**Background**

A shipyard welds webs and stiffeners to flat plate inside hull blocks. Most of these fillets end at a steel wall on both sides, and welders finish the corners by hand. The yard wants a fillet welding carriage: a small self-propelled machine that runs on the plate without a rail and carries a gas-shielded torch along the joint. The yard owns its machines, runs them in two shifts and pays for their repairs.

**Goals**

- Weld from wall to wall. The aim is no unwelded length.
- Stop by itself at a wall.
- Travel at any set speed from 150 to 900 mm/min, and pull 140 N on primed, level plate.
- Hold the wire within 1.5 mm of the root.
- Set the torch 45 to 52 degrees from the plate, and lean it 8 degrees either way along the weld.
- Trim the wire's position by 30 mm across the joint and in height.

**Constraints**

- Torch: the yard's curved 350 A type with a 16 mm neck; others up to 20 mm must fit. Torch and dragged cable load the holder with 3 kg.
- Webs are 100 mm high or more.
- One person carries it, or a crane lifts it: 13 kg at most with the torch. It passes an access hole of 400 x 600 mm.
- Supply: 100 V AC, with 75 W for all drives and controls. Exposed metal is earthed, and welding current must find no way into that earth.
- Spatter, grinding grit and arc heat are constant.
- Yard fitters change the travel drive with hand tools, without disturbing the controls.
- Volume is 200 a year, at a works cost of 2,000 dollars.
- The maker is a small machine and sheet-metal shop. Its boring head reaches 100 mm deep, and its assemblers do no fitting by hand.

## Design

**What two walls, one hand and slippery plate ask**

- Grip: at a friction coefficient of 0.7, 140 N of pull needs 200 N on the tyres. A 13 kg machine weighs only 128 N.
- Torch: 3 kg is 30 N at the clamp, far out toward the web.
- Lifting: the carriage is specified at 10.45 kg with its torch, or 102 N.
- Ends: a torch fixed in the middle leaves half the machine's length unwelded at each wall.

**Decisions, from the corner weld outward**

1. **The torch shifts along the carriage.** A fixed torch would leave 146 mm, measured to the outermost screw heads. A driven slide moves it 80 mm each way. A longer body doesn't help, since each millimetre of half-length adds as much dead end as stroke. A torch cantilevered past the end could reach the wall, but would collide with the guides and bend more. I accept a remainder.

2. **An electromagnet supplies the missing grip.** Ballast would take the machine to 20 kg. A permanent magnet needs a release mechanism before every lift. The coil's 1,450 ampere-turns when hot give 0.23 T across two 4 mm gaps, ideally 172 N over shoes of 104 x 40 mm. I estimate 120 N after leakage. Then (102 + 120) x 0.7 = 155 N. A soft pad takes the coil's heat into the deck.

3. **One motor drives all four wheels.** With one driven axle, about half the grip is lost: 78 N. A second motor costs more than a chain.
   - Need: 140 N x 31.5 mm = 4.4 N m. The drive is rated at 5.1 N m, which asks 5.1 / 2.4 = 2.1 N m of a 3 N m gearhead.
   - Speed: 3,000 rpm / 250 / 2.4 = 5 rpm, or 990 mm/min on 63 mm wheels.
   - The pinion has its own two bearings, because its teeth push with about 350 N. The front one carries an estimated 560 N of its rated 1,040 N.

4. **The chassis is one aluminium casting.** A block of 234 x 178 x 57 mm weighs 6.4 kg and would mostly become chips, so the cost aim decides for sand casting. The boring head can't reach across, so each wall's bearing seats are bored from its own side.

5. **The shift slide runs on plain bushes.** Two hollow 16 mm rods, 56 mm apart, carry a milled saddle. Ball carriages cost more and suffer from grit. A Tr10 x 2 screw at 500 rpm gives 1,000 mm/min and needs no brake, since it locks itself. Its motor's 0.08 N m gives about 80 N at a third efficiency, against 30 N of cable drag. A brush closes the slot and a tray beneath catches what passes.

6. **The torch hangs on two dovetail slides.** M8 screws trim it 34 mm across and 34 mm in height, 1.25 mm a turn. The aluminium bridge carries a brass height slider and a steel swivel. The saddle's neck sees 30 N x 154 mm = 4.6 N m, about 8 MPa in its 12 x 17 mm section.

7. **Two rollers follow the web.** They touch it between 63 and 81 mm above the plate, so the torch passes beneath them. Setting the trailing arm 2.5 mm further out steers the carriage into the web. Over 242 mm between rollers, that moves the wire 0.8 mm each way during the shift.

8. **The bail survives a lift with the magnet on.** That is 102 + 180 N with a cold coil; I design for 400 N. The 16 mm bar sees 400 x 256 / 4 = 25,600 N mm, or 64 MPa, against about 240 at yield. The eye's welds need a proof pull of 400 N. The legs lean 8 degrees to put the bar over the weight.

9. **Welding current is kept out.** Rubber tyres, insulating roller bushes and a laminate torch sleeve separate the carriage from the work and the torch. Earth leads run from one distributor to the supply, both end plates, the covers and the tray. Board leads are plugged. Those to the travel motor and the magnet drop through the deck on the operator's side, away from the chain, and plug into motor and coil beneath it. The torch cable falls away to the front.

**Making 200 a year**

- Sand cast, then milled: chassis.
- Milled aluminium: end plates, bulkhead, saddle, motor mount, bridge and torch clamp. The height slider is brass, the swivel steel.
- Laser-cut, some bent: covers, deck, floor, shield, tray, magnet hangers, guide arms and bail legs. Bends need room at the corners. The blanks are deburred by machine before bending, since their raw edges can cut a hand.
- Sawn bar: magnet core, poles and shoes, rails, arm spacers and gibs.
- Turned: axles, hubs, rollers, pins and feed screws. The axles are then ground.
- Others: tyres moulded onto their hubs, hobbed shift gears, a bent lifting eye.
- Bought: gearmotors, bevel gears, chain, bearings, rods, bushes, lead screw, coil, power supply, sensors, switches and torch.

**Assembly from the axles up**

1. Pass the axles through gear and sprockets; fit bearings and clips; close the chain.
2. Raise the complete travel drive from below, dowel and screw it, then plug in its lead.
3. Hang the magnet and plug in its lead, fit the wheels, slide in the floor and set the gap on the 4 mm shim.
4. Fit deck, supply and board.
5. Build the shift slide between the end plates. Each plate has one round dowel hole and one slot, so normal scatter needs no filing.
6. Fit rail and tray, plug in the control cover, and close the top.
7. Add bridge, torch, guide arms and bail. Test earth, pull and speed.

For service, the floor comes off first, then the plugs at motor and coil. The travel drive leaves downward once magnet and chain slipper are off too. The control cover and tray draw forward to open the slide.

**Against the brief**

The release waits for the yard's answers on the unwelded ends and the supply limit, for an earth lead to the saddle and bridge, and for the cost quotes.

- No unwelded length: **missed**. 146 - 80 leaves 66 mm, about 70 with the stopping gap. A full 10 degree lean moves the wire another 34 mm toward one wall and away from the other. Nothing cheap closes the rest, so I ask the yard: may welders finish these ends by hand?
- Stop at a wall: **to be tested**. The sensors read 12 mm and sit 5 mm behind the outermost screws.
- Speed: top end **met**, 990 mm/min; 150 mm/min **to be tested** for steadiness.
- Pull of 140 N: **to be tested**; 155 N calculated at a 4 mm gap. At 6 mm it would fall to about 109 N and miss, so each carriage gets one shim, 4 mm thick. The clearance over spatter at that gap needs a trial.
- Wire within 1.5 mm: **to be tested**; 0.8 mm from steering plus an estimated 0.25 mm from rod bending.
- Torch angles: **met**, 40 to 55 degrees and 10 each way. Near 45 degrees the torch may need resetting in its clamp.
- Trim across the joint: **met**, 34 mm.
- Trim in height: **met**, 34 mm. The bail's height follows from it: with legs 10 mm shorter, and the torch at 52 degrees and drawn back from the web, its handle would meet the bar after about 27 mm. These legs give it 27 + 10 = 37 mm, beyond the slide's own 34 mm.
- Torches to 20 mm: **met** by changing the sleeve in the 25 mm clamp.
- Webs of 100 mm: **met**; the rollers end at 81 mm.
- Mass: **met**, 10.45 kg specified. A piece-by-piece estimate of 11.7 kg, to be weighed, also passes.
- Access hole: **met**, about 293 x 363 mm in section with the link folded.
- Supply: **met** on the 24 V side; (1.65 + 1.1) A x 24 V = 66 W, leaving 9 W for sensors and logic. The power supply's own losses come on top, so with a cold coil the socket can draw over 75 W. If the yard sets its limit there, the drives must be held back until the coil is warm; that answer is still out.
- Earth and insulation: **missed** at the saddle and bridge. They are earthed only through oiled bushes and the lead nut, so they need a flexible earth lead, not drawn yet. The rest is **to be tested** on each machine.
- Holder load of 3 kg: **to be tested**; the two torch angles are held by friction alone.
- Spatter, grit and heat: **to be tested** in service.
- Two-shift life: **not shown**; an endurance run must cover gearheads, chain and bushes.
- Drive change: **met**. Hand tools suffice, and the leads of motor and magnet each have a plug below the deck. With plugs on the board alone, the control cover would have to come off. The magnet has to be lowered first, and its gap set again on the shim.
- No hand fitting: **met** at the dowels. Two round dowel holes in the bulkhead would bind on some carriages, so one is a slot, 6 mm long for a 5 mm dowel, which takes 0.5 mm of scatter each way. **Not shown** at the shift slide: the 0.04 mm play in its bushes must absorb any difference in rod spacing between saddle and end plates, so those spacings need tolerances.
- Works cost: **not costed**. The casting, plain bushes, single travel motor and bought bevel gears serve it. Quotes must be summed against the 2,000 dollars before release.

Other weak spots: on top of the control cover, the bridge's knob would pass only 2.4 mm above the speed dial and 3.5 mm above the pilot lamp, and could nip a finger there, so both sit on the cover's front face. How hard the knob pinches against the bare panel, 10.5 mm below it, must be measured, as must the 4.6 mm nip beside the stop button at the stroke's end. If either can hurt, the shift motor's force limit must come down; moving the button would cure only the second. With all the cable hanging on the clamp, a lifted carriage tips about 6 degrees.

design.py (build123d, millimetres) builds the pieces and their assembly, and ends with product, the parts list, where each made piece names the folder of its shop programs. Its other words: bodies: what moves as one, the first standing still; joins: how the copies of a body hold; joints: a tree, each at 0 in the pose drawn; stops: copies that meet at the end of a range; couples: gears, screws, belts and cables; rolls: how it runs on the floor; cables: drawn only; order: each copy with the way it comes from, and how far; show: about six seconds of the product at work; along: threaded on before the wire is fixed; bends: pressed aside as the other moves; yearly: how many are made in a year; spec: the ratings, loads, sizes and flows of such a product; drives: what moves each axis; tools: tool points with their payload; unit: two parts of one bought reducer or screw; tolerances: datums, sizes and fits that matter, by piece. Part 1 of 4:

FILE: design.py
"""Fillet welding carriage with a shifting torch. X runs along the weld, Y toward the web, Z up from the base plate."""
import functools
import math

from build123d import *


# ---------------------------------------------------------------- threads and fits
PITCH = {3: 0.5, 4: 0.7, 5: 0.8, 6: 1.0, 8: 1.25}
TAP_DRILL = {3: 2.5, 4: 3.3, 5: 4.2, 6: 5.0, 8: 6.8}
CLEARANCE = {3: 3.4, 4: 4.5, 5: 5.5, 6: 6.6}
SUNK_HEAD = {3: 6.72, 4: 8.96, 5: 11.2, 6: 13.44}  # ISO 10642
CLINCH_HOLE = {3: 4.2, 4: 5.4}
RUN_OUT = 3  # pitches drilled beyond a blind thread
LEAD_IN = 0.5
PLAY = 0.05
DOWEL_D, DOWEL_L, DOWEL_TIGHT, DOWEL_DEPTH = 4, 12, 3.98, 7  # ISO 2338
PULL_DOWEL_D, PULL_DOWEL_L, PULL_DOWEL_TIGHT = 5, 20, 4.98  # DIN 7979 D, tapped M3 for a puller
WAVE_T = 0.5  # DIN 137 spring washers, drawn flat

# ---------------------------------------------------------------- body
HALF_LENGTH, END_T = 125, 8
INNER = HALF_LENGTH - END_T
HALF_WIDTH, CHASSIS_BOTTOM, CHASSIS_TOP = 89, 12, 69
DECK_T = 3
DECK_TOP = CHASSIS_TOP + DECK_T
FRONT, PANEL_TOP, PANEL_T = -81, 143, 1.2
TOP_FRONT, BACK, TOP, TOP_T = -33, 79, 150, 1.5
SEAM = 0.3

# ---------------------------------------------------------------- wheels and travel drive
CHAIN_PITCH, CHAIN_LINKS, SPROCKET_TEETH = 6.35, 62, 13  # ANSI 25; the lower run may sag by 3
CHAIN_ROLLER, CHAIN_INSIDE, CHAIN_OUTSIDE, CHAIN_PLATE, CHAIN_Y = 3.3, 3.2, 7, 5.8, 54
SPROCKET_R = CHAIN_PITCH / 2 / math.sin(math.pi / SPROCKET_TEETH)
CHAIN_SLACK = 0.2  # off the centre distance, taken up by the slipper
AXLE_X = ((CHAIN_LINKS - SPROCKET_TEETH) * CHAIN_PITCH / 2 - CHAIN_SLACK) / 2
WHEEL_D, WHEEL_W, WHEEL_Y, TYRE_EDGE = 63, 18, 82, 2
AXLE_Z = WHEEL_D / 2
HUB_D, HUB_DISH, HUB_DISH_DEPTH, HUB_NOSE = 46, 38, 2, 16
HUB_FACE = WHEEL_Y + WHEEL_W - HUB_DISH_DEPTH
WASHER_D, WASHER_T, WASHER_EDGE = 16, 5, 1
ARCH_R, ARCH_FLOOR = 34.5, 80.5
BEARING_D, BEARING_W, BEARING_Y, BEARING_SHOULDER = 28, 8, 70, 24  # 6001-2RS in H7 seats
CLIP_GROOVE, CLIP_WIDTH = 29.4, 1.3  # DIN 472
AXLE_D, AXLE_END_D, AXLE_TAP = 12, 10, 12  # ground to k5 for the bearings
AXLE_SHOULDER = BEARING_Y + BEARING_W + SEAM
AXLE_HALF = HUB_FACE - 0.5
KEY_L, DRIVE_KEY_Y, WHEEL_KEY_Y = 12, 61, 87  # DIN 6885 A
KEYWAY_L = KEY_L + 0.1
KEYS = {4: (2.5, 1.8), 3: (1.8, 1.4)}  # width: depth in the shaft and in the hub
BEVEL_MODULE, BEVEL_TEETH, PINION_TEETH, BEVEL_FACE = 1, 36, 15, 6
MOTOR_Y, MOTOR_FACE, MOTOR_D, MOTOR_L, MOTOR_PILOT, MOTOR_PCD = -46, -39, 36, 104, 22, 28
SHAFT_D, SHAFT_FLAT, SHAFT_ROUND, PILOT_L = 6, 2.5, 4, 2  # both gearmotors
DRIVE_HUB_D, DRIVE_SET_Y = 20, 62
# The pinion's own bearings take the teeth's 350 N (560 N on the front one, which is rated 1,040 N); the gearhead gives only torque.
PINION_D, PINION_TIGHT, PINION_SHOULDER, PINION_BEARING_D, PINION_BEARING_W = 12, 0.01, 14, 21, 5  # two 6801-2RS on an m5 journal, in one H7 bore
PINION_SPACER_L, PINION_SPACER_BORE, RETAINER_D, RETAINER_T = 7, 18, 9, 0.8  # ISO 7093 washers retain the front bearing
BOSS_W, BOSS_H, BOSS_R, BOSS_L = 36, 34, 5, PILOT_L + 2 * PINION_BEARING_W + PINION_SPACER_L
BOSS_FACE = MOTOR_FACE - BOSS_L
BULKHEAD_X, BULKHEAD_T, BULKHEAD_TOP, BULKHEAD_BEAM, BULKHEAD_TAB = -48, 10, 62, 48, (28, 42, 36)
BULKHEAD_FACES = (BULKHEAD_X - BULKHEAD_T / 2, BULKHEAD_X + BULKHEAD_T / 2)
BULKHEAD_SCREWS = [(BULKHEAD_X, y) for y in (-19, 8)]  # screws and dowels are drawn from below, so that the drive comes out under the deck
BULKHEAD_DOWELS = [(BULKHEAD_X, y) for y in (-8, 19)]
PULL_SLOT_L, PULL_SLOT_W = 6, 5.03  # for the second dowel, which only keeps the bulkhead from turning
SLIPPER_T, SLIPPER_SCREW, SLIPPER_SLOT, SLIPPER_TOE, SLIPPER_WASHER_T = 10, (35, 42), 10, 8, 0.8

# ---------------------------------------------------------------- chassis casting
DRAFT, CAST_FILLET = 1.5, 3
WALL_Y, BAY_Y, BAY_X, BRIDGE_UNDER = 67, 77, 36, 63.5
WINDOWS = [(0, 70, 136), (-82.5, 45, 116), (82.5, 45, 116)]  # x, length, width
PAD_W, PAD_SPAN = 14, (-56, 46)
RIGHT_FIXTURE, LEFT_FIXTURE = [(46, y) for y in (-45, 45)], [(BULKHEAD_X, y) for y in (-34, 54)]  # hold the casting on the mill
DECK_SCREWS = [(x, y) for y in (-85, 85) for x in (-110, 0, 110)]
FLOOR_T = 1
FLOOR_SCREWS = [(x, y) for x in (40, 97) for y in (-73.5, 73.5)]
END_SCREWS = [(y, z) for y in (-73.5, 73.5) for z in (24, 56)]
END_DOWELS = [(y, 40) for y in (-73.5, 73.5)]
FRONT_DOWEL, REAR_DOWEL = END_DOWELS  # the rear one locates an end plate; the front one only keeps it from turning
DOWEL_SLOT_L, DOWEL_SLOT_W, DOWEL_SLOT_TOLERANCE = 5, 4.03, 0.02  # for the front dowel, along the line between the two
END_TAP, FLOOR_TAP, DECK_TAP, HANGER_TAP, COVER_TAP = 10, 7, 9, 16, 7

# ---------------------------------------------------------------- magnet
# The coil sheds its heat through a soft pad into the deck, and settles near 80 C. Its 1,450 ampere-turns when hot give 120 N across the gap
MAGNET_GAP, POLE_L, POLE_H, POLE_T, POLE_TAP = 4, 84, 40, 10, 9  # flat bar 40 x 10
SHOE_L, SHOE_W, SHOE_T, SHOE_TOE = 104, 40, 5, 2  # flat bar 40 x 5
HEAT_PAD_T = 6
CORE_L, CORE_W, CORE_H, CORE_Z, CORE_TAP, COIL_BUILD = 34, 50, 20, 39, 12, 15
CORE_SCREWS = [(x, CORE_Z) for x in (-15, 15)]
HANGER_W, HANGER_T, HANGER_R, HANGER_TOP = 22, 3, 4, 64
HANGER_BOLT_Z, HANGER_SLOT_Z = 45, (43, 56)  # the gap is set on a shim of 4; the room above is for scatter and worn tyres
SHOE_TOP = MAGNET_GAP + SHOE_T
NOTCH_TOP = SHOE_TOP + HANGER_T + HANGER_R + 1
SHOE_SCREWS, HANGER_SCREWS = [(x, (CORE_L + POLE_T) / 2) for x in (-28, 28)], [(0, y) for y in (36, 48)]

# ---------------------------------------------------------------- torch shift
SHIFT, SHIFT_AT = 80, 5
SLOT_Y = (-21, -2)
NECK_L, NECK_W, NECK_R, NECK_SUNK, NECK_TAP = 12, 17, 3, 2, 11
NECK_Y, SLOT_HALF = sum(SLOT_Y) / 2, SHIFT + NECK_L / 2 + 1
# A pull of 30 N on the torch clamp bends the rods so that the wire moves 0.25.
ROD_D, ROD_BORE, ROD_L, ROD_Y, ROD_Z, ROD_SEAT = 16, 10, 244, (-7, 49), 127, 5.5  # hollow h6 rods, captive in blind H7 seats
LEAD_Y, LEAD_D, LEAD_PITCH = sum(ROD_Y) / 2, 10, 2  # Tr10 x 2
BUSH_D, BUSH_L, BUSH_TIGHT, BUSH_PLAY = 20, 16, 0.04, 0.04  # s6 bushes in H7 seats
WIPER_L, WIPER_TIGHT, BUFFER_D = 3, 0.2, 22
SADDLE_L, SADDLE_Y, SADDLE_H = 44, (-20, 67), 26
NUT_D, NUT_L, NUT_FLANGE, NUT_FLANGE_T, NUT_PCD, NUT_TAP = 16, 20, 32, 4, 24, 8
SMALL_BEARING_D, SMALL_BEARING_W, SMALL_BEARING_SEAT = 15, 5, 14.99  # 696-2RS in N7 seats
SMALL_BEARING_RELIEF = (11, 5.5)
GEAR_MODULE, GEAR_TEETH, GEAR_BACKLASH, GEAR_W, GEAR_HUB_D, GEAR_HUB_L, GEAR_NOSE_D, GEAR_NOSE_L = 1, 30, 0.1, 6, 14, 6, 8.5, 1
GEAR_L = GEAR_HUB_L + GEAR_W + GEAR_NOSE_L
SHIFT_MOTOR_Z = ROD_Z - GEAR_MODULE * GEAR_TEETH
SHIFT_MOTOR_D, SHIFT_MOTOR_L, SHIFT_MOTOR_PILOT, SHIFT_MOTOR_PCD = 28, 80, 14, 22
MOUNT_L, MOUNT_W, MOUNT_H, MOUNT_WEB, MOUNT_GAP, MOUNT_TAP = 18, 60, 26, 4, 35, 10
MOUNT_SCREWS = [(LEAD_Y + s * (MOUNT_W + MOUNT_GAP) / 4, SHIFT_MOTOR_Z) for s in (-1, 1)]
RAIL, RAIL_H, RAIL_GROOVE, RAIL_TAP = 12, 16, 2.5, 10
SWITCH_RAIL_T, SWITCH_RAIL_Y, SWITCH_RAIL_TOP, TARGET_TAP = 8, 62, 103.5, 6  # the switches look up at a screw under the saddle
RAIL_ENDS = [(TOP_FRONT + RAIL / 2, TOP - TOP_T - RAIL_H / 2), (SWITCH_RAIL_Y, SWITCH_RAIL_TOP - SWITCH_RAIL_T / 2)]
SLIDE_SWITCH_X, SLIDE_SWITCH_HOLE = (-SHIFT, 0, SHIFT), 10
TRAY_T, TRAY_HALF, TRAY_BACK, TRAY_Z, TRAY_LIP, TRAY_TOP, TRAY_TAP = 1, 96, 3, 107, 112.5, 141, 6.5
TRAY_SCREWS = [(x, 136.5) for x in (-80, 80)]

# ---------------------------------------------------------------- covers and controls
PLATE_HALF, PLATE_BACK = 103, 50
PLATE_SCREWS = [(s * x, y) for x, y in ((97, 42), (93, -11)) for s in (-1, 1)]
BRUSH_SCREWS = [(s * 97, 2) for s in (-1, 1)]
RAIL_SCREWS = [(x, RAIL_ENDS[0][0]) for x in (-50, 50)]
EDGE_X = HALF_LENGTH - END_T / 2
FOOT_SCREW_Z, PANEL_SCREW_Y = 79, -42
SKIRT_SCREW_Z = (87, 136)
SHIELD_T, SHIELD_TOP, SHIELD_ROOF, SHIELD_Y, SHIELD_BOTTOM = 0.8, 94, 77, 106, 14
SHIELD_R, SHIELD_CORNER = 1, 4
SOCKET_AT, SOCKET_FLANGE, SOCKET_HOLES, SOCKET_CUT = (-92, 94), 35, 27, 26  # MS3102, shell size 18
SOCKET_SCREWS = [(SOCKET_AT[0] + a * SOCKET_HOLES / 2, SOCKET_AT[1] + b * SOCKET_HOLES / 2) for a in (-1, 1) for b in (-1, 1)]
TOGGLE_AT = (-103, -61)
DIAL_AT, LAMP_AT = (24, 112), (56, 120)  # on the front face, away from the bridge's knob
STOP_AT = (107, -66)  # beyond the stroke of the bridge's knob
TOGGLE_HOLE, POT_HOLE, LAMP_HOLE, STOP_HOLE = 6.2, 7.2, 12.2, 16.2
TOGGLE_RING_D, TOGGLE_RING_T = 16, 0.6
SCALE_D, SCALE_T, SCALE_TICKS, SCALE_SWEEP, TICK_L = 40, 0.8, 11, 270, 1.5
DIAL_D, DIAL_H, DIAL_RECESS, DIAL_RECESS_DEPTH = 36, 7, 13, 2.2
BAY_AT, BAY_SIZE, BAY_DEPTH = (-50, 108), (44, 52), 5  # switch recess in the end plates
ROCKER_AT, ROCKER_CUT, FUSE_AT, FUSE_HOLE = (-42, 97), (12.9, 19.2), (-42, 121), 12.2
WELD_SWITCH_AT, MAGNET_SWITCH_AT = (-38, 94), (-60, 94)  # in the right end plate, where the bridge never stands over them
SENSOR_AT, SENSOR_D, SENSOR_OUT, SENSOR_L, SENSOR_CAP = (40, 31), 18, 16, 35, 3  # M18 x 1, sheltered under the guide arm
SENSOR_HOLE, SENSOR_NUT_H, SENSOR_BAY_AT, SENSOR_BAY = 18.5, 4, (0, 34), (124, 34)
SUPPLY_AT, SUPPLY_SIZE = (-62.5, 3.5), (99, 97, 30)  # its terminals lie in front of rail and tray
SUPPLY_SCREWS = [(-95, 13), (-18, -40)]
GROMMET_AT, GROMMET_HOLE, SMALL_GROMMET_AT, SMALL_GROMMET_HOLE = (94, -22), 14, (-96, -51.5), 7
MAINS_PLUG_AT, MAINS_PLUG_SIZE, MAINS_PLUG_PITCH, MAINS_PLUG_FOOT = (-57, -67), (18, 10, 24), 5, 2
MAINS_STUDS = [(MAINS_PLUG_AT[0] + x, MAINS_PLUG_AT[1]) for x in (-13.5, 13.5)]
CLIP_SCREWS, CLIP_BORE, CLIP_T, CLIP_ARM = [(10, y) for y in (26, 50)], 6.4, 1.5, 9
STUD_D, STUD_L, LUG_T, LUG_L = 4, 10, 0.8, 14  # flush-head studs
MAIN_EARTH_AT, EARTH_TABS_AT, TRAY_EARTH_AT = (-84, -52), (-25, -62), (-25, 128)
LEFT_EARTH_AT, RIGHT_EARTH_AT, SKIRT_EARTH_AT, FACE_EARTH_AT = (-62, 108), (-49, 126), (64, 86), (-60, 112)  # coats are masked under the lugs
EARTH_TABS, EARTH_TAB_H = [(x, y) for y in (-8, 8) for x in (-7.5, 0, 7.5)], 14
BOARD_AT, BOARD_SIZE, BOARD_T, STANDOFF_H = (36, -38), (92, 70), 1.6, 10
BOARD_HOLES = [(a * (BOARD_SIZE[0] / 2 - 4), b * (BOARD_SIZE[1] / 2 - 4)) for a in (-1, 1) for b in (-1, 1)]
BOARD_Z, POWER_PIN_HOLE = CHASSIS_TOP + STANDOFF_H, 1.7
# JST headers: poles, pitch, x and y on the board, turn
PLUGS = {"Supply": (2, 3.96, -31, 29, 0), "Stop": (2, 3.96, 30, -29, 0), "Magnet": (2, 3.96, 40, 3, 90), "Travel": (6, 2.5, 41, -13, 90),
         "Shift": (6, 2.5, -12, 30, 0), "Slide": (5, 2.5, 7, 30, 0), "Left": (3, 2.5, -41, 16, 90), "Right": (3, 2.5, 41, 17, 90),
         "Panel": (6, 2.5, -41, -13, 90), "Side": (4, 2.5, 14, -30, 0), "Arc": (2, 2.5, -30, -30, 0)}
MOTOR_PLUG_AT, COIL_PLUG_AT = (MOTOR_Y, 42), (2, 44)  # below the deck, so that the travel drive comes out with the control cover shut

# ---------------------------------------------------------------- bridge: x from its middle
BASE_W, BASE_Y, BASE_Z, BASE_FLANGE, DOVETAIL_H, DOVETAIL_HALF, DOVETAIL_ANGLE = 46, (-40, 70), 154.5, 3, 6, 15, 60
BASE_TOP = BASE_Z + BASE_FLANGE + DOVETAIL_H
DOVETAIL_RUN = DOVETAIL_H / math.tan(math.radians(DOVETAIL_ANGLE))
DOVETAIL_LAND, DOVETAIL_RELIEF, DOVETAIL_CORNER, NECK_BORE, NECK_BORE_DEPTH = 0.8, 11, 2, 11, 4
BLOCK_T, BLOCK_H, BLOCK_AXIS, BLOCK_SCREW_X = 12, 17, 7, 17.5
FEED_D, FEED_THREAD, COLLAR_D, COLLAR_T, FEED_TAIL, FEED_FLAT = 8, 48, 12, 3, 12, 3.5
FEED_Z, FEED_CLEAR = BASE_TOP + BLOCK_AXIS, 8.5
LOCK_L = 8
KNOB_D, KNOB_T, KNOB_HUB_D, KNOB_HUB_L, KNOB_SET = 34, 14, 16, 16, 6
CROSS = (-12, 22)
SLIDE_W, SLIDE_TOP, SLIDE_THREAD = 48, 179, 22
SLIDE_Y = (BASE_Y[0] + BLOCK_T + COLLAR_T + 1 - CROSS[0], 52)
GIB_T, GIB_SCREW_Y, GIB_SCREW_L, GIB_TIP, GIB_DIMPLE = 3, (0, 40), 12, 0.15, 3.2
GIB_Z = BASE_TOP - DOVETAIL_H / 2
STOP_PIN_AT, STOP_PIN_L, STOP_GROOVE = (-8, 44), 18, 3
STOP_GROOVE_AT = (STOP_PIN_AT[0], STOP_PIN_AT[1] + sum(CROSS) / 2)
HEAD_TAB_Y, HEAD_T, HEAD_WALL, HEAD_TAP, HEAD_SCREWS = 31, 6, 8, 12, [(x, 42) for x in (-16, 16)]
LUG_X, LUG_END, LUG_BOTTOM, LUG_TOP, LUG_SCREWS = 20.5, 87, 165, 180, [(y, 174) for y in (69, 81)]  # the lug is stepped down under the torch's handle

# ---------------------------------------------------------------- torch holder and torch
PIVOT_Y, PIVOT_Z, WORK_ANGLE, LEAD_ANGLE = 120, 145, 47, 10
HEIGHT, WORK_RANGE, LEAD_RANGE = (-5, 29), (40, 55), 10
CLAMP_X, CLAMP_Y, CLAMP_L, CLAMP_BORE, CLAMP_SLIT, WING_X, WING_L = (-24, 17), (-21, 16), 24, 25, 1.5, -19, 40
CLAMP_HOLE_AT, CLAMP_HOLE_D, CLAMP_HOLE_DEPTH = (-18, -6), 4, 5
SLEEVE_FLANGE, SLEEVE_FLANGE_T, TORCH_D = 28, 2, 16
SWIVEL_X, SWIVEL_T, SWIVEL_FOOT, SWIVEL_W, LEAD_LOCK_X, LEAD_LOCK_TAP = 19.5, 8, 6, 18, 12, 9
# The height slide is a greased dovetail, 40 long, with a gib, a lock on the gib, and its screw in line. It passes inside the guide arms.
SLIDER_X, SLIDER_Z, SLIDER_BACK, SLIDER_HEEL = (SWIVEL_X + SWIVEL_T, 55.5), (113, 153), PIVOT_Y + 9, (118, 135)
SIDE_X, SIDE_T, SIDE_NOSE = SLIDER_X[0] + 1, 8, 60
COLUMN_W, COLUMN_Y, COLUMN_Z, RIB_HALF = 20, (94, 99), (101, SLIDER_Z[1] + HEIGHT[1]), 8
RIB_TOP = COLUMN_Y[1] + DOVETAIL_H
LIFT_X, LIFT_Y, LIFT_STOP_L = SIDE_X + COLUMN_W / 2, RIB_TOP + 6, 14
LIFT_STOP_AT = (LIFT_X, SLIDER_Z[0] + HEIGHT[0] - DOWEL_D / 2)
LIFT_GIB_SCREWS = (-12, 0, 12)  # the middle one is the lock
LIFT_BLOCK_BACK, LIFT_BLOCK_TAP, COLLAR_SEAT, COLLAR_SUNK = LIFT_Y + 8, 10.5, 13, 4
LIFT_BLOCK_SCREWS = [(LIFT_X + x, 93) for x in (-6, 6)]
HEIGHT_KNOB_D = 28  # on top, in the operator's sight
ROOT = PIVOT_Z / math.sin(math.radians(WORK_ANGLE))  # from the pivot to the root of the fillet
STICK_OUT, NOZZLE_L, NOZZLE_D = 18, 65, 20
HANDLE = [((0, 0, 68), 11), ((0, 2, 84), 15), ((0, 5, 106), 17), ((0, 5, 128), 16), ((0, -4, 147), 13)]  # centre and radius
FERRULE_D, FERRULE_L, TORCH_CABLE_D = 17, 9, 19

# ---------------------------------------------------------------- guide arms
SPACER_T, SPACER_Y, ARM_T, ARM_H = 12, (-9, 81), 6, 25
ARM_X, ARM_Z = HALF_LENGTH + SPACER_T, DECK_TOP - ARM_H / 2
ARM_START, ARM_END, ARM_TIP_Z, ARM_RISE_TOP, ARM_RISE_UNDER = -9, 253, (81, 110), (168, 193), (165, 232)
ARM_SCREW_Y, ARM_RANGE = (8, 52), (-90, 10)
ARM_STEER = 2.5  # the trailing arm's lead for a weld with end shifts: the carriage crabs 0.6 degrees, and the wire stays within 0.8 of the root
ARM_SPARE_Y = 74  # with the near screw in this hole the arm goes 44 further out, for work angles under 44 degrees
SPACER_SCREW_Y = (21, 63)
ROLLER_D, ROLLER_L, ROLLER_IN, ROLLER_Y = 28, 18, 16, 242
ROLLER_BORE, ROLLER_BUSH_L, ROLLER_FLANGE, ROLLER_FLANGE_T = 12, 9, 20, 1  # insulating bushes keep the welding current out of the earth lead
ROLLER_BLOCK, ROLLER_BLOCK_TOP, ROLLER_BLOCK_Y, ROLLER_BLOCK_TAP = (26, 28, 20), 102, 238, 9
ROLLER_BLOCK_SCREWS = [(ROLLER_BLOCK_Y + a, ROLLER_BLOCK_TOP - ROLLER_BLOCK[2] / 2) for a in (-8, 8)]
PIN_SEAT, PIN_HEAD_D, PIN_HEAD_T, PIN_SUNK, PIN_FLOAT, PIN_TAP = 10, 18, 3, 4, 0.4, 10

# ---------------------------------------------------------------- bail
LEG_W, LEG_T, LEG_ENDS, LEG_BAR, LEG_LEAN = 22, 4, (-11, 246), 231, 8  # along the leg from its lower screw; the lean puts the bar over the weight
LEG_FOOT, LEG_SCREWS, LEG_WASHER_D, LEG_WASHER_T = (-9, 85), (0, 55), 17, 3  # DIN 7349 washers
*LEG_SCREW_AT, (BAIL_Y, BAR_Z) = [(LEG_FOOT[0] + v * math.sin(math.radians(LEG_LEAN)), LEG_FOOT[1] + v * math.cos(math.radians(LEG_LEAN))) for v in (*LEG_SCREWS, LEG_BAR)]
BAR_HALF = HALF_LENGTH + LEG_WASHER_T
BAR_D, BAR_CORE_D, BAR_TAP, GRIP_EDGE, EYE_SLEEVE_L = 22, 16, 14, 0.3, 76
EYE_ROD, EYE_R, EYE_TOP, EYE_SUNK = 6, 19, BAR_Z + 49, 2
LINK_L, LINK_W, LINK_ROD, LINK_TILT, LINK_SWING, LINK_HOOK = 56, 28, 5.5, 38, 6, (15.5, 19.5)

UP, DOWN, RIGHT, LEFT, REAR, FORE = (0, 0, 1), (0, 0, -1), (1, 0, 0), (-1, 0, 0), (0, 1, 0), (0, -1, 0)
ABOVE, BELOW = (Align.CENTER, Align.CENTER, Align.MIN), (Align.CENTER, Align.CENTER, Align.MAX)
SIDES = (-1, 1)


# ================================================================ features
def points(normal, level, places):
    """Points on the face at that level along the normal's axis; places are the two other coordinates, in the order x, y, z."""
    k = [abs(v) for v in normal].index(1)
    return [(*p[:k], level, *p[k:]) for p in places]


def spots(normal, level, places):
    """The same points as locations whose z is the normal."""
    return [Location(Plane(p, x_dir=REAR if normal[0] else RIGHT, z_dir=normal)) for p in points(normal, level, places)]


def on(normal, level, places):
    return Locations(*spots(normal, level, places))


def drilled(d, depth):
    Cylinder(d / 2, depth, align=BELOW, mode=Mode.SUBTRACT)


def tapped(size, depth):
    """A blind thread with its drilled run-out."""
    drilled(size, depth)
    drilled(TAP_DRILL[size], depth + RUN_OUT * PITCH[size])


def countersunk(size, depth):
    drilled(CLEARANCE[size], depth)
    Cone(CLEARANCE[size] / 2, SUNK_HEAD[size] / 2, (SUNK_HEAD[size] - CLEARANCE[size]) / 2, align=BELOW, mode=Mode.SUBTRACT)


def seat(d, depth):
    """A bore with a lead-in chamfer."""
    drilled(d, depth)
    Cone(d / 2, d / 2 + LEAD_IN, LEAD_IN, align=BELOW, mode=Mode.SUBTRACT)


def span(first, second, mode=Mode.ADD):
    """A rectangle between two pairs of limits."""
    with Locations((sum(first) / 2, sum(second) / 2)):
        Rectangle(abs(first[1] - first[0]), abs(second[1] - second[0]), mode=mode)


def cuboid(xs, ys, zs, mode=Mode.ADD):
    with Locations((sum(xs) / 2, sum(ys) / 2, sum(zs) / 2)):
        Box(abs(xs[1] - xs[0]), abs(ys[1] - ys[0]), abs(zs[1] - zs[0]), mode=mode)


def rounded(corners):
    """A face through corners (u, v) or (u, v, radius)."""
    with BuildSketch(mode=Mode.PRIVATE) as outline:
        Polygon(*[c[:2] for c in corners], align=None)
        for u, v, radius in (c for c in corners if len(c) == 3):
            fillet(outline.vertices().sort_by_distance((u, v, 0))[0], radius)
    face = outline.sketch.face()
    return face if face.normal_at().Z > 0 else -face


def folded(path, t, r):
    """The section of a sheet whose middle follows the path, with bends of inside radius r."""
    with BuildSketch(mode=Mode.PRIVATE) as section:
        with BuildLine():
            FilletPolyline(*path, radius=r + t / 2)
        trace(line_width=t)
    return section.sketch


def revolved(profile):
    """A solid of revolution about Z through (diameter, z)."""
    with BuildPart(mode=Mode.PRIVATE) as part:
        with BuildSketch(Plane.XZ):
            Polygon(*[(d / 2, z) for d, z in profile], align=None)
        revolve(axis=Axis.Z)
    return part.part


def tube_profile(outer, bore, length, edge=LEAD_IN):
    return [(bore + 2 * edge, 0), (outer - 2 * edge, 0), (outer, edge), (outer, length - edge), (outer - 2 * edge, length),
            (bore + 2 * edge, length), (bore, length - edge), (bore, edge)]


def polar(radius, degrees):
    return radius * math.cos(math.radians(degrees)), radius * math.sin(math.radians(degrees))


def half_tooth(radius, teeth, module, backlash):
    """Half the angle of a 20 degree involute tooth at that radius, in degrees."""
    pitch, pressure = module * teeth / 2, math.radians(20)
    roll = math.acos(min(pitch * math.cos(pressure) / radius, 1))
    return math.degrees((math.pi * module / 2 - backlash) / (2 * pitch) + math.tan(pressure) - pressure - math.tan(roll) + roll)


# ================================================================ chassis and travel drive
def chassis_hollow():
    """The room under the bridges, as cast."""
    reach = INNER + 20
    side = [(reach, WALL_Y), (BAY_X, WALL_Y), (BAY_X - 10, BAY_Y), (10 - BAY_X, BAY_Y), (-BAY_X, WALL_Y), (-reach, WALL_Y)]
    with BuildPart(mode=Mode.PRIVATE) as hollow:
        with BuildSketch(Plane.XY.offset(CHASSIS_BOTTOM - 4)):
            add(rounded(side + [(-x, -y) for x, y in side]))
        extrude(amount=BRIDGE_UNDER - CHASSIS_BOTTOM + 4, taper=DRAFT)
        fillet([e for e in hollow.edges() if abs(e.center().X) < INNER and abs(e.tangent_at().Z) > 0.9], 2 * CAST_FILLET)
        fillet([e for e in hollow.edges().group_by(Axis.Z)[-1] if abs(e.center().X) < INNER], CAST_FILLET)
        with BuildSketch(Plane.XY.offset(BRIDGE_UNDER - 1)):
            for x, length, width in WINDOWS:
                with Locations((x, 0)):
                    RectangleRounded(length, width, 12)
        extrude(amount=CHASSIS_TOP - BRIDGE_UNDER + 6, taper=DRAFT)
    return hollow.part


def chassis_pad(stock=0):
    """The bulkhead's seat under the left bridge."""
    with BuildPart(mode=Mode.PRIVATE) as pad:
        with BuildSketch(Plane.XY.offset(BRIDGE_UNDER + 1)):
            with Locations((BULKHEAD_X, sum(PAD_SPAN) / 2)):
                RectangleRounded(PAD_W, PAD_SPAN[1] - PAD_SPAN[0], 4)
        extrude(amount=BULKHEAD_TOP - stock - BRIDGE_UNDER - 1, taper=DRAFT)
    return pad.part


def make_chassis():
    with BuildPart() as chassis:
        cuboid((-INNER, INNER), (-HALF_WIDTH, HALF_WIDTH), (CHASSIS_BOTTOM, CHASSIS_TOP))
        add(chassis_hollow(), mode=Mode.SUBTRACT)
        add(chassis_pad())
        for s in SIDES:
            out, axles = (0, s, 0), [(-AXLE_X, AXLE_Z), (AXLE_X, AXLE_Z)]
            with on(out, s * HALF_WIDTH, axles):
                drilled(2 * ARCH_R, HALF_WIDTH - ARCH_FLOOR)
            for x, z in axles:
                cuboid((x - ARCH_R, x + ARCH_R), (s * ARCH_FLOOR, s * HALF_WIDTH), (CHASSIS_BOTTOM, z), Mode.SUBTRACT)
            with on(out, s * ARCH_FLOOR, axles):
                seat(BEARING_D, ARCH_FLOOR - BEARING_Y)
                drilled(BEARING_SHOULDER, 20)
            with on(out, s * (BEARING_Y + BEARING_W + CLIP_WIDTH), axles):
                drilled(CLIP_GROOVE, CLIP_WIDTH)
            cuboid((-HANGER_W / 2 - SEAM, HANGER_W / 2 + SEAM), (s * WALL_Y, s * HALF_WIDTH), (CHASSIS_BOTTOM, NOTCH_TOP), Mode.SUBTRACT)
            with on(out, s * HALF_WIDTH, [(0, HANGER_BOLT_Z)]):
                drilled(6, HANGER_TAP)
            with on((s, 0, 0), s * INNER, END_SCREWS):
                tapped(5, END_TAP)
            with on((s, 0, 0), s * INNER, END_DOWELS):
                drilled(DOWEL_TIGHT, DOWEL_DEPTH)
            with on(DOWN, CHASSIS_BOTTOM, [(s * x, y) for x, y in FLOOR_SCREWS]):
                tapped(3, FLOOR_TAP)
        with on(UP, CHASSIS_TOP, DECK_SCREWS):
            tapped(4, DECK_TAP)
        with on(UP, CHASSIS_TOP, BULKHEAD_SCREWS):
            drilled(4, 10)
        with on(UP, CHASSIS_TOP, BULKHEAD_DOWELS):
            drilled(PULL_DOWEL_TIGHT, 10)
        with on(UP, CHASSIS_TOP, RIGHT_FIXTURE + LEFT_FIXTURE):
            drilled(CLEARANCE[6], 10)
    return chassis.part


def make_floor():
    """Slides out endwise, between the wheels and over the pole shoes. The coil backs its tongue against a knock."""
    start, pole = HANGER_W / 2 + 1, CORE_L / 2
    with BuildPart() as floor:
        with BuildSketch():
            add(rounded([(start, ARCH_FLOOR, 2), (INNER, ARCH_FLOOR, 2), (INNER, -ARCH_FLOOR, 2), (start, -ARCH_FLOOR, 2)]))
            span((SEAM, start), (-pole, pole))
            for s in SIDES:
                span((0, POLE_L / 2 + 1), (s * (pole - 0.5), s * (pole + POLE_T + 1)), Mode.SUBTRACT)
            with Locations(*FLOOR_SCREWS):
                Circle(CLEARANCE[3] / 2, mode=Mode.SUBTRACT)
        extrude(amount=FLOOR_T)
    return floor.part


AXLE_KEYS = [(4, AXLE_D, s * DRIVE_KEY_Y) for s in SIDES] + [(3, AXLE_END_D, s * WHEEL_KEY_Y) for s in SIDES]  # width, shaft, place


def axle_profile():
    end = AXLE_END_D - 0.02
    return [(end - 2 * LEAD_IN, AXLE_HALF), (end, AXLE_HALF - LEAD_IN), (end, AXLE_SHOULDER), (AXLE_D - 0.6, AXLE_SHOULDER), (AXLE_D, AXLE_SHOULDER - 0.3)]


def make_axle():
    with BuildPart() as axle:
        add(revolved([(0, AXLE_HALF), *axle_profile(), *[(d, -z) for d, z in axle_profile()[::-1]], (0, -AXLE_HALF)]))
        for s in SIDES:
            with on((0, 0, s), s * AXLE_HALF, [(0, 0)]):
                tapped(4, AXLE_TAP)
        for width, d, z in AXLE_KEYS:
            with BuildSketch(Plane.YZ.offset(d / 2 - KEYS[width][0])):
                with Locations((0, z)):
                    SlotOverall(KEYWAY_L, width, rotation=90)
            extrude(amount=width, mode=Mode.SUBTRACT)
    return axle.part


HUB_BACK = AXLE_SHOULDER - WHEEL_Y
HUB_RECESS = [(HUB_DISH, WHEEL_W), (HUB_DISH - 4 * HUB_DISH_DEPTH, WHEEL_W - HUB_DISH_DEPTH), (AXLE_END_D, WHEEL_W - HUB_DISH_DEPTH)]


def make_wheel_hub():
    """Z is outward from the tyre's inner face; the nose bears on the axle's shoulder."""
    with BuildPart() as hub:
        add(revolved([(AXLE_END_D + 2 * LEAD_IN, HUB_BACK), (HUB_NOSE, HUB_BACK), (HUB_NOSE, 0), (HUB_D, 0), (HUB_D, WHEEL_W), *HUB_RECESS, (AXLE_END_D, HUB_BACK + LEAD_IN)]))
        cuboid((0, AXLE_END_D / 2 + KEYS[3][1]), (-1.5, 1.5), (HUB_BACK, WHEEL_W), Mode.SUBTRACT)
    return hub.part


def make_tyre():
    with BuildPart() as tyre:
        Cylinder(WHEEL_D / 2, WHEEL_W, align=ABOVE)
        fillet(tyre.edges().filter_by(GeomType.CIRCLE), TYRE_EDGE)
        Cylinder(HUB_D / 2, WHEEL_W, align=ABOVE, mode=Mode.SUBTRACT)
    return tyre.part


def make_wheel_washer():
    with BuildPart() as washer:
        Cylinder(WASHER_D / 2, WASHER_T, align=ABOVE)
        chamfer(washer.edges().sort_by(Axis.Z)[-1], WASHER_EDGE)
        with on(UP, WASHER_T, [(0, 0)]):
            countersunk(4, WASHER_T)
    return washer.part


MOTOR_SCREWS = [(MOTOR_Y + a, AXLE_Z + b) for a, b in (polar(MOTOR_PCD / 2, 45 + 90 * k) for k in range(4))]


def make_bulkhead():
    """Hangs under the left bridge; carries the pinion's bearings, the travel motor and the chain slipper."""
    near, far, low = MOTOR_Y - BOSS_W / 2, MOTOR_Y + BOSS_W / 2, AXLE_Z - BOSS_H / 2
    tab_near, tab_far, tab_low = BULKHEAD_TAB
    with BuildPart() as bulkhead:
        with BuildSketch(Plane.YZ.offset(BULKHEAD_FACES[0])):
            add(rounded([(near, low, BOSS_R), (far, low, BOSS_R), (far, BULKHEAD_BEAM, 5.5), (tab_near, BULKHEAD_BEAM, 5.5), (tab_near, tab_low, 3), (tab_far, tab_low, 3),
                         (tab_far, BULKHEAD_TOP), (near, BULKHEAD_TOP, 5)]))
        extrude(amount=BULKHEAD_T)
        with BuildSketch(Plane.YZ.offset(BOSS_FACE)):
            with Locations((MOTOR_Y, AXLE_Z)):
                RectangleRounded(BOSS_W, BOSS_H, BOSS_R)
        extrude(amount=BOSS_L)
        with on(RIGHT, MOTOR_FACE, [(MOTOR_Y, AXLE_Z)]):
            seat(MOTOR_PILOT, PILOT_L)
        with on(LEFT, BOSS_FACE, [(MOTOR_Y, AXLE_Z)]):
            seat(PINION_BEARING_D, BOSS_L)
        with on(RIGHT, MOTOR_FACE, MOTOR_SCREWS):
            drilled(CLEARANCE[3], BOSS_L)
        with on(RIGHT, BULKHEAD_FACES[1], [SLIPPER_SCREW]):
            drilled(4, BULKHEAD_T)
        for d, places in ((CLEARANCE[4], BULKHEAD_SCREWS), (PULL_DOWEL_D, BULKHEAD_DOWELS[:1])):
            with on(UP, BULKHEAD_TOP, places):
                drilled(d, BULKHEAD_TOP - BULKHEAD_BEAM)
        with BuildSketch(Plane.XY.offset(BULKHEAD_TOP)):
            with Locations(BULKHEAD_DOWELS[1]):
                SlotOverall(PULL_SLOT_L, PULL_SLOT_W, rotation=90)
        extrude(amount=BULKHEAD_BEAM - BULKHEAD_TOP, mode=Mode.SUBTRACT)
    return bulkhead.part


def make_pinion_spacer():
    """Between the outer rings of the pinion's bearings."""
    with BuildPart() as spacer:
        Cylinder((PINION_BEARING_D - PLAY) / 2, PINION_SPACER_L, align=ABOVE)
        Cylinder(PINION_SPACER_BORE / 2, PINION_SPACER_L, align=ABOVE, mode=Mode.SUBTRACT)
    return spacer.part


def make_chain_slipper():
    """Pressed down on the chain's upper run and clamped in its slot."""
    (y, z), sole = SLIPPER_SCREW, AXLE_Z + SPROCKET_R + CHAIN_PLATE / 2
    with BuildPart() as slipper:
        with BuildSketch(Plane.YZ):
            add(rounded([(y - 7, z - 9, 2), (y + 7, z - 9, 2), (y + 7, sole, 3.5), (CHAIN_Y + 6, sole, 1), (CHAIN_Y + 6, sole + SLIPPER_TOE, 2), (y - 7, sole + SLIPPER_TOE, 2)]))
            with Locations((y, z - 1 + SLIPPER_SLOT / 2)):
                SlotCenterToCenter(SLIPPER_SLOT, CLEARANCE[4], rotation=90, mode=Mode.SUBTRACT)
        extrude(amount=-SLIPPER_T)
    return slipper.part


POLE_CORE_SCREWS = [(x, z - SHOE_TOP) for x, z in CORE_SCREWS]
POLE_SHOE_SCREWS, POLE_HANGER_SCREWS = ([(x, y - CORE_L / 2) for x, y in places] for places in (SHOE_SCREWS, HANGER_SCREWS))


def make_pole():
    """y = 0 is the face on the core, here and on the shoe."""
    with BuildPart() as pole:
        cuboid((-POLE_L / 2, POLE_L / 2), (0, POLE_T), (0, POLE_H))
        with on(REAR, POLE_T, POLE_CORE_SCREWS):
            countersunk(5, POLE_T)
        with on(DOWN, 0, POLE_SHOE_SCREWS):
            tapped(4, POLE_TAP)
    return pole.part


def make_pole_shoe():
    with BuildPart() as shoe:
        cuboid((-SHOE_L / 2, SHOE_L / 2), (-SHOE_TOE, SHOE_W - SHOE_TOE), (0, SHOE_T))
        with on(DOWN, 0, POLE_SHOE_SCREWS):
            countersunk(4, SHOE_T)
        with on(UP, SHOE_T, POLE_HANGER_SCREWS):
            drilled(4, SHOE_T)
    return shoe.part


def make_magnet_core():
    with BuildPart() as core:
        Box(CORE_W, CORE_L, CORE_H)
        for s in SIDES:
            with on((0, s, 0), s * CORE_L / 2, [(x, 0) for x, z in CORE_SCREWS]):
                tapped(5, CORE_TAP)
    return core.part


HANGER_PATH = [(HANGER_SCREWS[0][1] - 7, SHOE_TOP + HANGER_T / 2), (HALF_WIDTH + HANGER_T / 2, SHOE_TOP + HANGER_T / 2), (HALF_WIDTH + HANGER_T / 2, HANGER_TOP)]


def make_magnet_hanger():
    with BuildPart() as hanger:
        with BuildSketch(Plane.YZ):
            add(folded(HANGER_PATH, HANGER_T, HANGER_R))
        extrude(amount=HANGER_W / 2, both=True)
        with BuildSketch(Plane.XZ.offset(-HALF_WIDTH)):
            SlotCenterPoint((0, sum(HANGER_SLOT_Z) / 2), (0, HANGER_SLOT_Z[1]), CLEARANCE[6])
        extrude(amount=HANGER_T, both=True, mode=Mode.SUBTRACT)
        with on(UP, SHOE_TOP + HANGER_T, HANGER_SCREWS):
            countersunk(4, HANGER_T)
    return hanger.part


# ================================================================ deck, end plates and covers
STANDOFFS = [(BOARD_AT[0] + x, BOARD_AT[1] + y) for x, y in BOARD_HOLES]


def make_deck():
    with BuildPart() as deck:
        with BuildSketch():
            Rectangle(2 * INNER, 2 * HALF_WIDTH)
            for places, d in ((DECK_SCREWS, CLEARANCE[4]), (STANDOFFS + SUPPLY_SCREWS + CLIP_SCREWS, CLINCH_HOLE[3]), ([MAIN_EARTH_AT, EARTH_TABS_AT], STUD_D), (MAINS_STUDS, 3),
                              ([GROMMET_AT], GROMMET_HOLE), ([SMALL_GROMMET_AT], SMALL_GROMMET_HOLE)):
                with Locations(*places):
                    Circle(d / 2, mode=Mode.SUBTRACT)
        extrude(amount=DECK_T)
    return deck.part


def end_plate_outline(s):
    """The blank of the end plate on side s, as (y, z)."""
    front, back, panel, top = FRONT + PANEL_T, BACK - TOP_T, PANEL_TOP - PANEL_T, TOP - TOP_T
    with BuildSketch(mode=Mode.PRIVATE) as outline:
        add(rounded([(-HALF_WIDTH, CHASSIS_BOTTOM, 1), (HALF_WIDTH, CHASSIS_BOTTOM, 1), (HALF_WIDTH, DECK_TOP, 1), (back, DECK_TOP), (back, top, 2.5), (TOP_FRONT, top),
                     (TOP_FRONT, panel), (front, panel, 2.5), (front, DECK_TOP), (-HALF_WIDTH, DECK_TOP, 1)]))
        if s < 0:
            with Locations(ROCKER_AT):
                Rectangle(*ROCKER_CUT, mode=Mode.SUBTRACT)
    return outline.sketch


END_TAPS = {5: [(y, ARM_Z) for y in SPACER_SCREW_Y], 6: LEG_SCREW_AT}
BAY_HOLES = {-1: [(STUD_D, [LEFT_EARTH_AT])], 1: [(STUD_D, [RIGHT_EARTH_AT]), (TOGGLE_HOLE, [WELD_SWITCH_AT, MAGNET_SWITCH_AT])]}
END_EDGE_TAPS = [(FORE, FRONT + PANEL_T, [FOOT_SCREW_Z]), (UP, PANEL_TOP - PANEL_T, [PANEL_SCREW_Y]), (REAR, BACK - TOP_T, SKIRT_SCREW_Z)]


def end_plate(s):
    inward, outward, inside, outside = (-s, 0, 0), (s, 0, 0), s * INNER, s * HALF_LENGTH
    with BuildPart() as plate:
        with BuildSketch(Plane.YZ.offset(inside)):
            add(end_plate_outline(s))
        extrude(amount=s * END_T)
        with BuildSketch(Plane.YZ.offset(inside)):
            with Locations(BAY_AT):
                RectangleRounded(*BAY_SIZE, 6)
            with Locations(SENSOR_BAY_AT):
                RectangleRounded(*SENSOR_BAY, 6)
        extrude(amount=s * BAY_DEPTH, mode=Mode.SUBTRACT)
        with BuildSketch(Plane.YZ.offset(inside)):
            with Locations(FRONT_DOWEL):
                SlotOverall(DOWEL_SLOT_L, DOWEL_SLOT_W)
        extrude(amount=s * END_T, mode=Mode.SUBTRACT)
        with on(inward, inside, [(y, ROD_Z) for y in ROD_Y]):
            seat(ROD_D, ROD_SEAT)
        with on(inward, inside, [(LEAD_Y, ROD_Z)]):
            seat(SMALL_BEARING_SEAT, SMALL_BEARING_W)
            drilled(*SMALL_BEARING_RELIEF)
        own = BAY_HOLES[s] + [(FUSE_HOLE, [FUSE_AT])] * (s < 0)
        for d, places in [*END_TAPS.items(), (DOWEL_D, [REAR_DOWEL]), (SENSOR_HOLE, [SENSOR_AT]), *own]:
            with on(inward, inside, places):
                drilled(d, END_T)
        with on(outward, outside, END_SCREWS):
            countersunk(5, END_T)
        with on(outward, outside, RAIL_ENDS + MOUNT_SCREWS * (s > 0)):
            countersunk(4, END_T)
        for normal, level, places in END_EDGE_TAPS:
            with on(normal, level, [(s * EDGE_X, p) for p in places]):
                tapped(3, COVER_TAP)
    return plate.part


def make_left_end_plate():
    return end_plate(-1)


def make_right_end_plate():
    return end_plate(1)


PANEL_PATH = [(TOP_FRONT + RAIL_GROOVE - SEAM, PANEL_TOP - PANEL_T / 2), (FRONT + PANEL_T / 2, PANEL_TOP - PANEL_T / 2), (FRONT + PANEL_T / 2, DECK_TOP + SEAM)]
PANEL_SCREWS, FOOT_SCREWS = [(s * EDGE_X, PANEL_SCREW_Y) for s in SIDES], [(s * EDGE_X, FOOT_SCREW_Z) for s in SIDES]
PANEL_HOLES = [(TOGGLE_HOLE, [TOGGLE_AT]), (STOP_HOLE, [STOP_AT]), (CLEARANCE[3], PANEL_SCREWS)]
FACE_HOLES = [(SOCKET_CUT, [SOCKET_AT]), (CLINCH_HOLE[3], SOCKET_SCREWS), (CLEARANCE[3], FOOT_SCREWS), (STUD_D, [FACE_EARTH_AT]), (POT_HOLE, [DIAL_AT]), (LAMP_HOLE, [LAMP_AT])]


def make_control_cover():
    with BuildPart() as cover:
        with BuildSketch(Plane.YZ):
            add(folded(PANEL_PATH, PANEL_T, PANEL_T))
        extrude(amount=HALF_LENGTH, both=True)
        for s in SIDES:
            cuboid((s * (INNER - SEAM), s * HALF_LENGTH), (TOP_FRONT - SEAM, 0), (PANEL_TOP - PANEL_T, PANEL_TOP), Mode.SUBTRACT)
        for normal, level, holes in ((UP, PANEL_TOP, PANEL_HOLES), (FORE, FRONT, FACE_HOLES)):
            for d, places in holes:
                with on(normal, level, places):
                    drilled(d, PANEL_T)
    return cover.part


TOP_PATH = [(TOP_FRONT, TOP - TOP_T / 2), (BACK - TOP_T / 2, TOP - TOP_T / 2), (BACK - TOP_T / 2, DECK_TOP + SEAM)]
TOP_HOLES = [(CLEARANCE[4], RAIL_SCREWS + BRUSH_SCREWS), (CLINCH_HOLE[4], PLATE_SCREWS)]
SHIELD_SCREWS, SKIRT_SCREWS = ([(s * EDGE_X, z) for s in SIDES] for z in SKIRT_SCREW_Z)
SKIRT_HOLES = [(CLEARANCE[3], SHIELD_SCREWS + SKIRT_SCREWS), (STUD_D, [SKIRT_EARTH_AT])]


def make_top_cover():
    with BuildPart() as cover:
        with BuildSketch(Plane.YZ):
            add(folded(TOP_PATH, TOP_T, TOP_T))
        extrude(amount=HALF_LENGTH, both=True)
        cuboid((-SLOT_HALF, SLOT_HALF), SLOT_Y, (TOP - TOP_T, TOP), Mode.SUBTRACT)
        for normal, level, holes in ((UP, TOP, TOP_HOLES), (REAR, BACK, SKIRT_HOLES)):
            for d, places in holes:
                with on(normal, level, places):
                    drilled(d, TOP_T)
    return cover.part


def make_slot_plate():
    side = [(SLOT_HALF, SLOT_Y[1]), (SLOT_HALF, TOP_FRONT, 1), (PLATE_HALF, TOP_FRONT, 1), (PLATE_HALF, PLATE_BACK, 2)]
    with BuildPart() as plate:
        with BuildSketch():
            add(rounded(side + [(-c[0], *c[1:]) for c in side[::-1]]))
            with Locations(*PLATE_SCREWS, *BRUSH_SCREWS):
                Circle(CLEARANCE[4] / 2, mode=Mode.SUBTRACT)
        extrude(amount=TOP_T)
    return plate.part


SHIELD_PATH = [(BACK + SHIELD_T / 2, SHIELD_TOP), (BACK + SHIELD_T / 2, SHIELD_ROOF), (SHIELD_Y, SHIELD_ROOF), (SHIELD_Y, SHIELD_BOTTOM)]

def make_heat_shield():
    with BuildPart() as shield:
        with BuildSketch(Plane.YZ):
            add(folded(SHIELD_PATH, SHIELD_T, SHIELD_R))
        extrude(amount=HALF_LENGTH, both=True)
        across = shield.edges().filter_by(Axis.Y).group_by(Axis.Z)
        fillet(across[0] + across[-1], SHIELD_CORNER)
        with on(REAR, BACK + SHIELD_T, SHIELD_SCREWS):
            drilled(CLEARANCE[3], SHIELD_T)
    return shield.part


TRAY_FRONT = TOP_FRONT - TRAY_T / 2
TRAY_PATH = [(TRAY_FRONT, TRAY_TOP), (TRAY_FRONT, TRAY_Z), (TRAY_BACK, TRAY_Z), (TRAY_BACK, TRAY_LIP)]
TRAY_END_PATH = [(-TRAY_HALF, TRAY_LIP), (-TRAY_HALF, TRAY_Z), (TRAY_HALF, TRAY_Z), (TRAY_HALF, TRAY_LIP)]
TRAY_RELIEF = 2.5 * TRAY_T  # each wall ends this far from the corner
TRAY_HOLES = [(CLEARANCE[3], TRAY_SCREWS), (STUD_D, [TRAY_EARTH_AT])]
RAIL_TRAY_SCREWS = [(x, z - RAIL_ENDS[0][1]) for x, z in TRAY_SCREWS]


def make_spatter_tray():
    """A pan under the slot, which keeps spatter and fingers off the electrics. With the control cover off it draws out forward, and lays rods and lead screw open."""
    with BuildPart() as tray:
        with BuildSketch(Plane.YZ):
            add(folded(TRAY_PATH, TRAY_T, TRAY_T))
        extrude(amount=TRAY_HALF - TRAY_RELIEF, both=True)
        with BuildSketch(Plane.XZ.offset(TRAY_RELIEF - TRAY_BACK)):
            add(folded(TRAY_END_PATH, TRAY_T, TRAY_T))
        extrude(amount=TRAY_BACK - TRAY_FRONT - 2 * TRAY_RELIEF, dir=FORE)
        for d, places in TRAY_HOLES:
            with on(REAR, TOP_FRONT, places):
                drilled(d, TRAY_T)
    return tray.part


GROOVE_W, COVER_LIFT = 4, 2.5
GROOVE_Z = PANEL_TOP - (PANEL_T - COVER_LIFT) / 2 - RAIL_ENDS[0][1]


def make_front_rail():
    """Its groove takes the control cover's rear edge, with room to lift the cover over the deck's screws and draw it forward."""
    with BuildPart() as rail:
        Box(2 * INNER, RAIL, RAIL_H)
        cuboid((-INNER, INNER), (-RAIL / 2, RAIL_GROOVE - RAIL / 2), (GROOVE_Z - GROOVE_W / 2, GROOVE_Z + GROOVE_W / 2), Mode.SUBTRACT)
        with on(UP, RAIL_H / 2, [(x, 0) for x, y in RAIL_SCREWS]):
            tapped(4, RAIL_TAP)
        with on(FORE, -RAIL / 2, RAIL_TRAY_SCREWS):
            tapped(3, TRAY_TAP)
        for s in SIDES:
            with on((s, 0, 0), s * INNER, [(0, 0)]):
                tapped(4, RAIL_TAP)
    return rail.part


SLIDE_SWITCH_SCREWS = [(x + SLIDE_SWITCH_HOLE, 0) for x in SLIDE_SWITCH_X]


def make_switch_rail():
    with BuildPart() as rail:
        Box(2 * INNER, RAIL, SWITCH_RAIL_T)
        with on(UP, SWITCH_RAIL_T / 2, SLIDE_SWITCH_SCREWS):
            drilled(3, SWITCH_RAIL_T)
        for s in SIDES:
            with on((s, 0, 0), s * INNER, [(0, 0)]):
                tapped(4, RAIL_TAP)
    return rail.part


TICKS = [[polar(r, 90 - SCALE_SWEEP / 2 + SCALE_SWEEP * k / (SCALE_TICKS - 1)) for r in (SCALE_D / 2 - 0.4 - TICK_L, SCALE_D / 2 - 0.4)] for k in range(SCALE_TICKS)]


def make_speed_scale():
    with BuildPart() as disc:
        Cylinder(SCALE_D / 2, SCALE_T, align=ABOVE)
        with on(UP, SCALE_T, [(0, 0)]):
            drilled(POT_HOLE, SCALE_T)
        with BuildSketch(Plane.XY.offset(SCALE_T)):
            for inner, outer in TICKS:
                SlotCenterPoint(((inner[0] + outer[0]) / 2, (inner[1] + outer[1]) / 2), outer, 0.2)
        extrude(amount=-0.3, mode=Mode.SUBTRACT)
    return disc.part


DIAL_SET_Z = (DIAL_H + DIAL_RECESS_DEPTH) / 2
DIAL_DOT, DIAL_DOT_D, DIAL_DOT_DEPTH = (0, DIAL_D / 2 - 4), 2, 1


def make_speed_dial():
    """Flat, so that it stands out little from the front face."""
    with BuildPart() as dial:
        add(revolved([(DIAL_RECESS, 0), (DIAL_D, 0), (DIAL_D, DIAL_H - 1), (DIAL_D - 2, DIAL_H), (SHAFT_D, DIAL_H), (SHAFT_D, DIAL_RECESS_DEPTH), (DIAL_RECESS, DIAL_RECESS_DEPTH)]))
        with on(UP, DIAL_H, [DIAL_DOT]):
            drilled(DIAL_DOT_D, DIAL_DOT_DEPTH)
        with on(FORE, -DIAL_D / 2, [(0, DIAL_SET_Z)]):
            drilled(3, DIAL_D / 2)
    return dial.part


# ================================================================ torch shift
NUT_SCREWS = [(LEAD_Y + s * NUT_PCD / 2, ROD_Z) for s in SIDES]
SADDLE_BOTTOM, SADDLE_TOP, NECK_TOP = ROD_Z - SADDLE_H / 2, ROD_Z + SADDLE_H / 2, BASE_Z + NECK_SUNK


def make_saddle():
    with BuildPart() as saddle:
        cuboid((-SADDLE_L / 2, SADDLE_L / 2), SADDLE_Y, (SADDLE_BOTTOM, SADDLE_TOP))
        with BuildSketch(Plane.XY.offset(SADDLE_TOP)):
            with Locations((0, NECK_Y)):
                RectangleRounded(NECK_L - PLAY, NECK_W - PLAY, NECK_R)
        extrude(amount=NECK_TOP - SADDLE_TOP)
        for s in SIDES:
            with on((s, 0, 0), s * SADDLE_L / 2, [(y, ROD_Z) for y in ROD_Y]):
                seat(BUSH_D, SADDLE_L / 2)
        with on(LEFT, -SADDLE_L / 2, [(LEAD_Y, ROD_Z)]):
            seat(NUT_D, SADDLE_L)
        with on(LEFT, -SADDLE_L / 2, NUT_SCREWS):
            tapped(3, NUT_TAP)
        with on(UP, NECK_TOP, [(0, NECK_Y)]):
            tapped(6, NECK_TAP)
        with on(DOWN, SADDLE_BOTTOM, [(0, SWITCH_RAIL_Y)]):
            tapped(3, TARGET_TAP)
    return saddle.part


GEAR_TIP_D = GEAR_MODULE * (GEAR_TEETH + 2)


def make_shift_gear():
    pitch = GEAR_MODULE * GEAR_TEETH / 2
    root, tip = pitch - 1.25 * GEAR_MODULE, GEAR_TIP_D / 2
    flank = [(r, half_tooth(r, GEAR_TEETH, GEAR_MODULE, GEAR_BACKLASH)) for r in (root + 0.4, pitch, tip)]
    foot = flank[0][1] + 0.9
    with BuildPart() as gear:
        with BuildSketch(Plane.XY.offset(GEAR_HUB_L)):
            with BuildLine():
                for k in range(GEAR_TEETH):
                    a = 360 * k / GEAR_TEETH
                    for s in SIDES:
                        ThreePointArc(*[polar(r, a + s * half) for r, half in flank])
                        Line(polar(flank[0][0], a + s * flank[0][1]), polar(root, a + s * foot))
                    Line(polar(tip, a - flank[2][1]), polar(tip, a + flank[2][1]))
                    Line(polar(root, a + foot), polar(root, a + 360 / GEAR_TEETH - foot))
            make_face()
        extrude(amount=GEAR_W, dir=UP)
        Cylinder(GEAR_HUB_D / 2, GEAR_HUB_L, align=ABOVE)
        Cylinder(GEAR_NOSE_D / 2, GEAR_L, align=ABOVE)
        with on(DOWN, 0, [(0, 0)]):
            drilled(SHAFT_D, GEAR_L)
        with on(RIGHT, GEAR_HUB_D / 2, [(0, GEAR_HUB_L / 2)]):
            drilled(3, GEAR_HUB_D / 2)
    return gear.part


SHIFT_MOTOR_SCREWS = [(s * SHIFT_MOTOR_PCD / 2, 0) for s in SIDES]


def make_motor_mount():
    """A bridge over the motor's gear; z = 0 is the motor's face, and the legs stand on the right end plate."""
    with BuildPart() as mount:
        Box(MOUNT_W, MOUNT_H, MOUNT_L, align=ABOVE)
        cuboid((-MOUNT_GAP / 2, MOUNT_GAP / 2), (-MOUNT_H, MOUNT_H), (MOUNT_WEB, MOUNT_L), Mode.SUBTRACT)
        with on(UP, MOUNT_WEB, [(0, 0)]):
            drilled(SHIFT_MOTOR_PILOT, MOUNT_WEB)
        with on(UP, MOUNT_WEB, SHIFT_MOTOR_SCREWS):
            countersunk(3, MOUNT_WEB)
        with on(UP, MOUNT_L, [(y - LEAD_Y, 0) for y, z in MOUNT_SCREWS]):
            tapped(4, MOUNT_TAP)
    return mount.part


# ================================================================ bridge and torch holder
BLOCK_Y = BASE_Y[0] + BLOCK_T / 2
BLOCK_SCREWS = [(s * BLOCK_SCREW_X, BLOCK_Y) for s in SIDES]
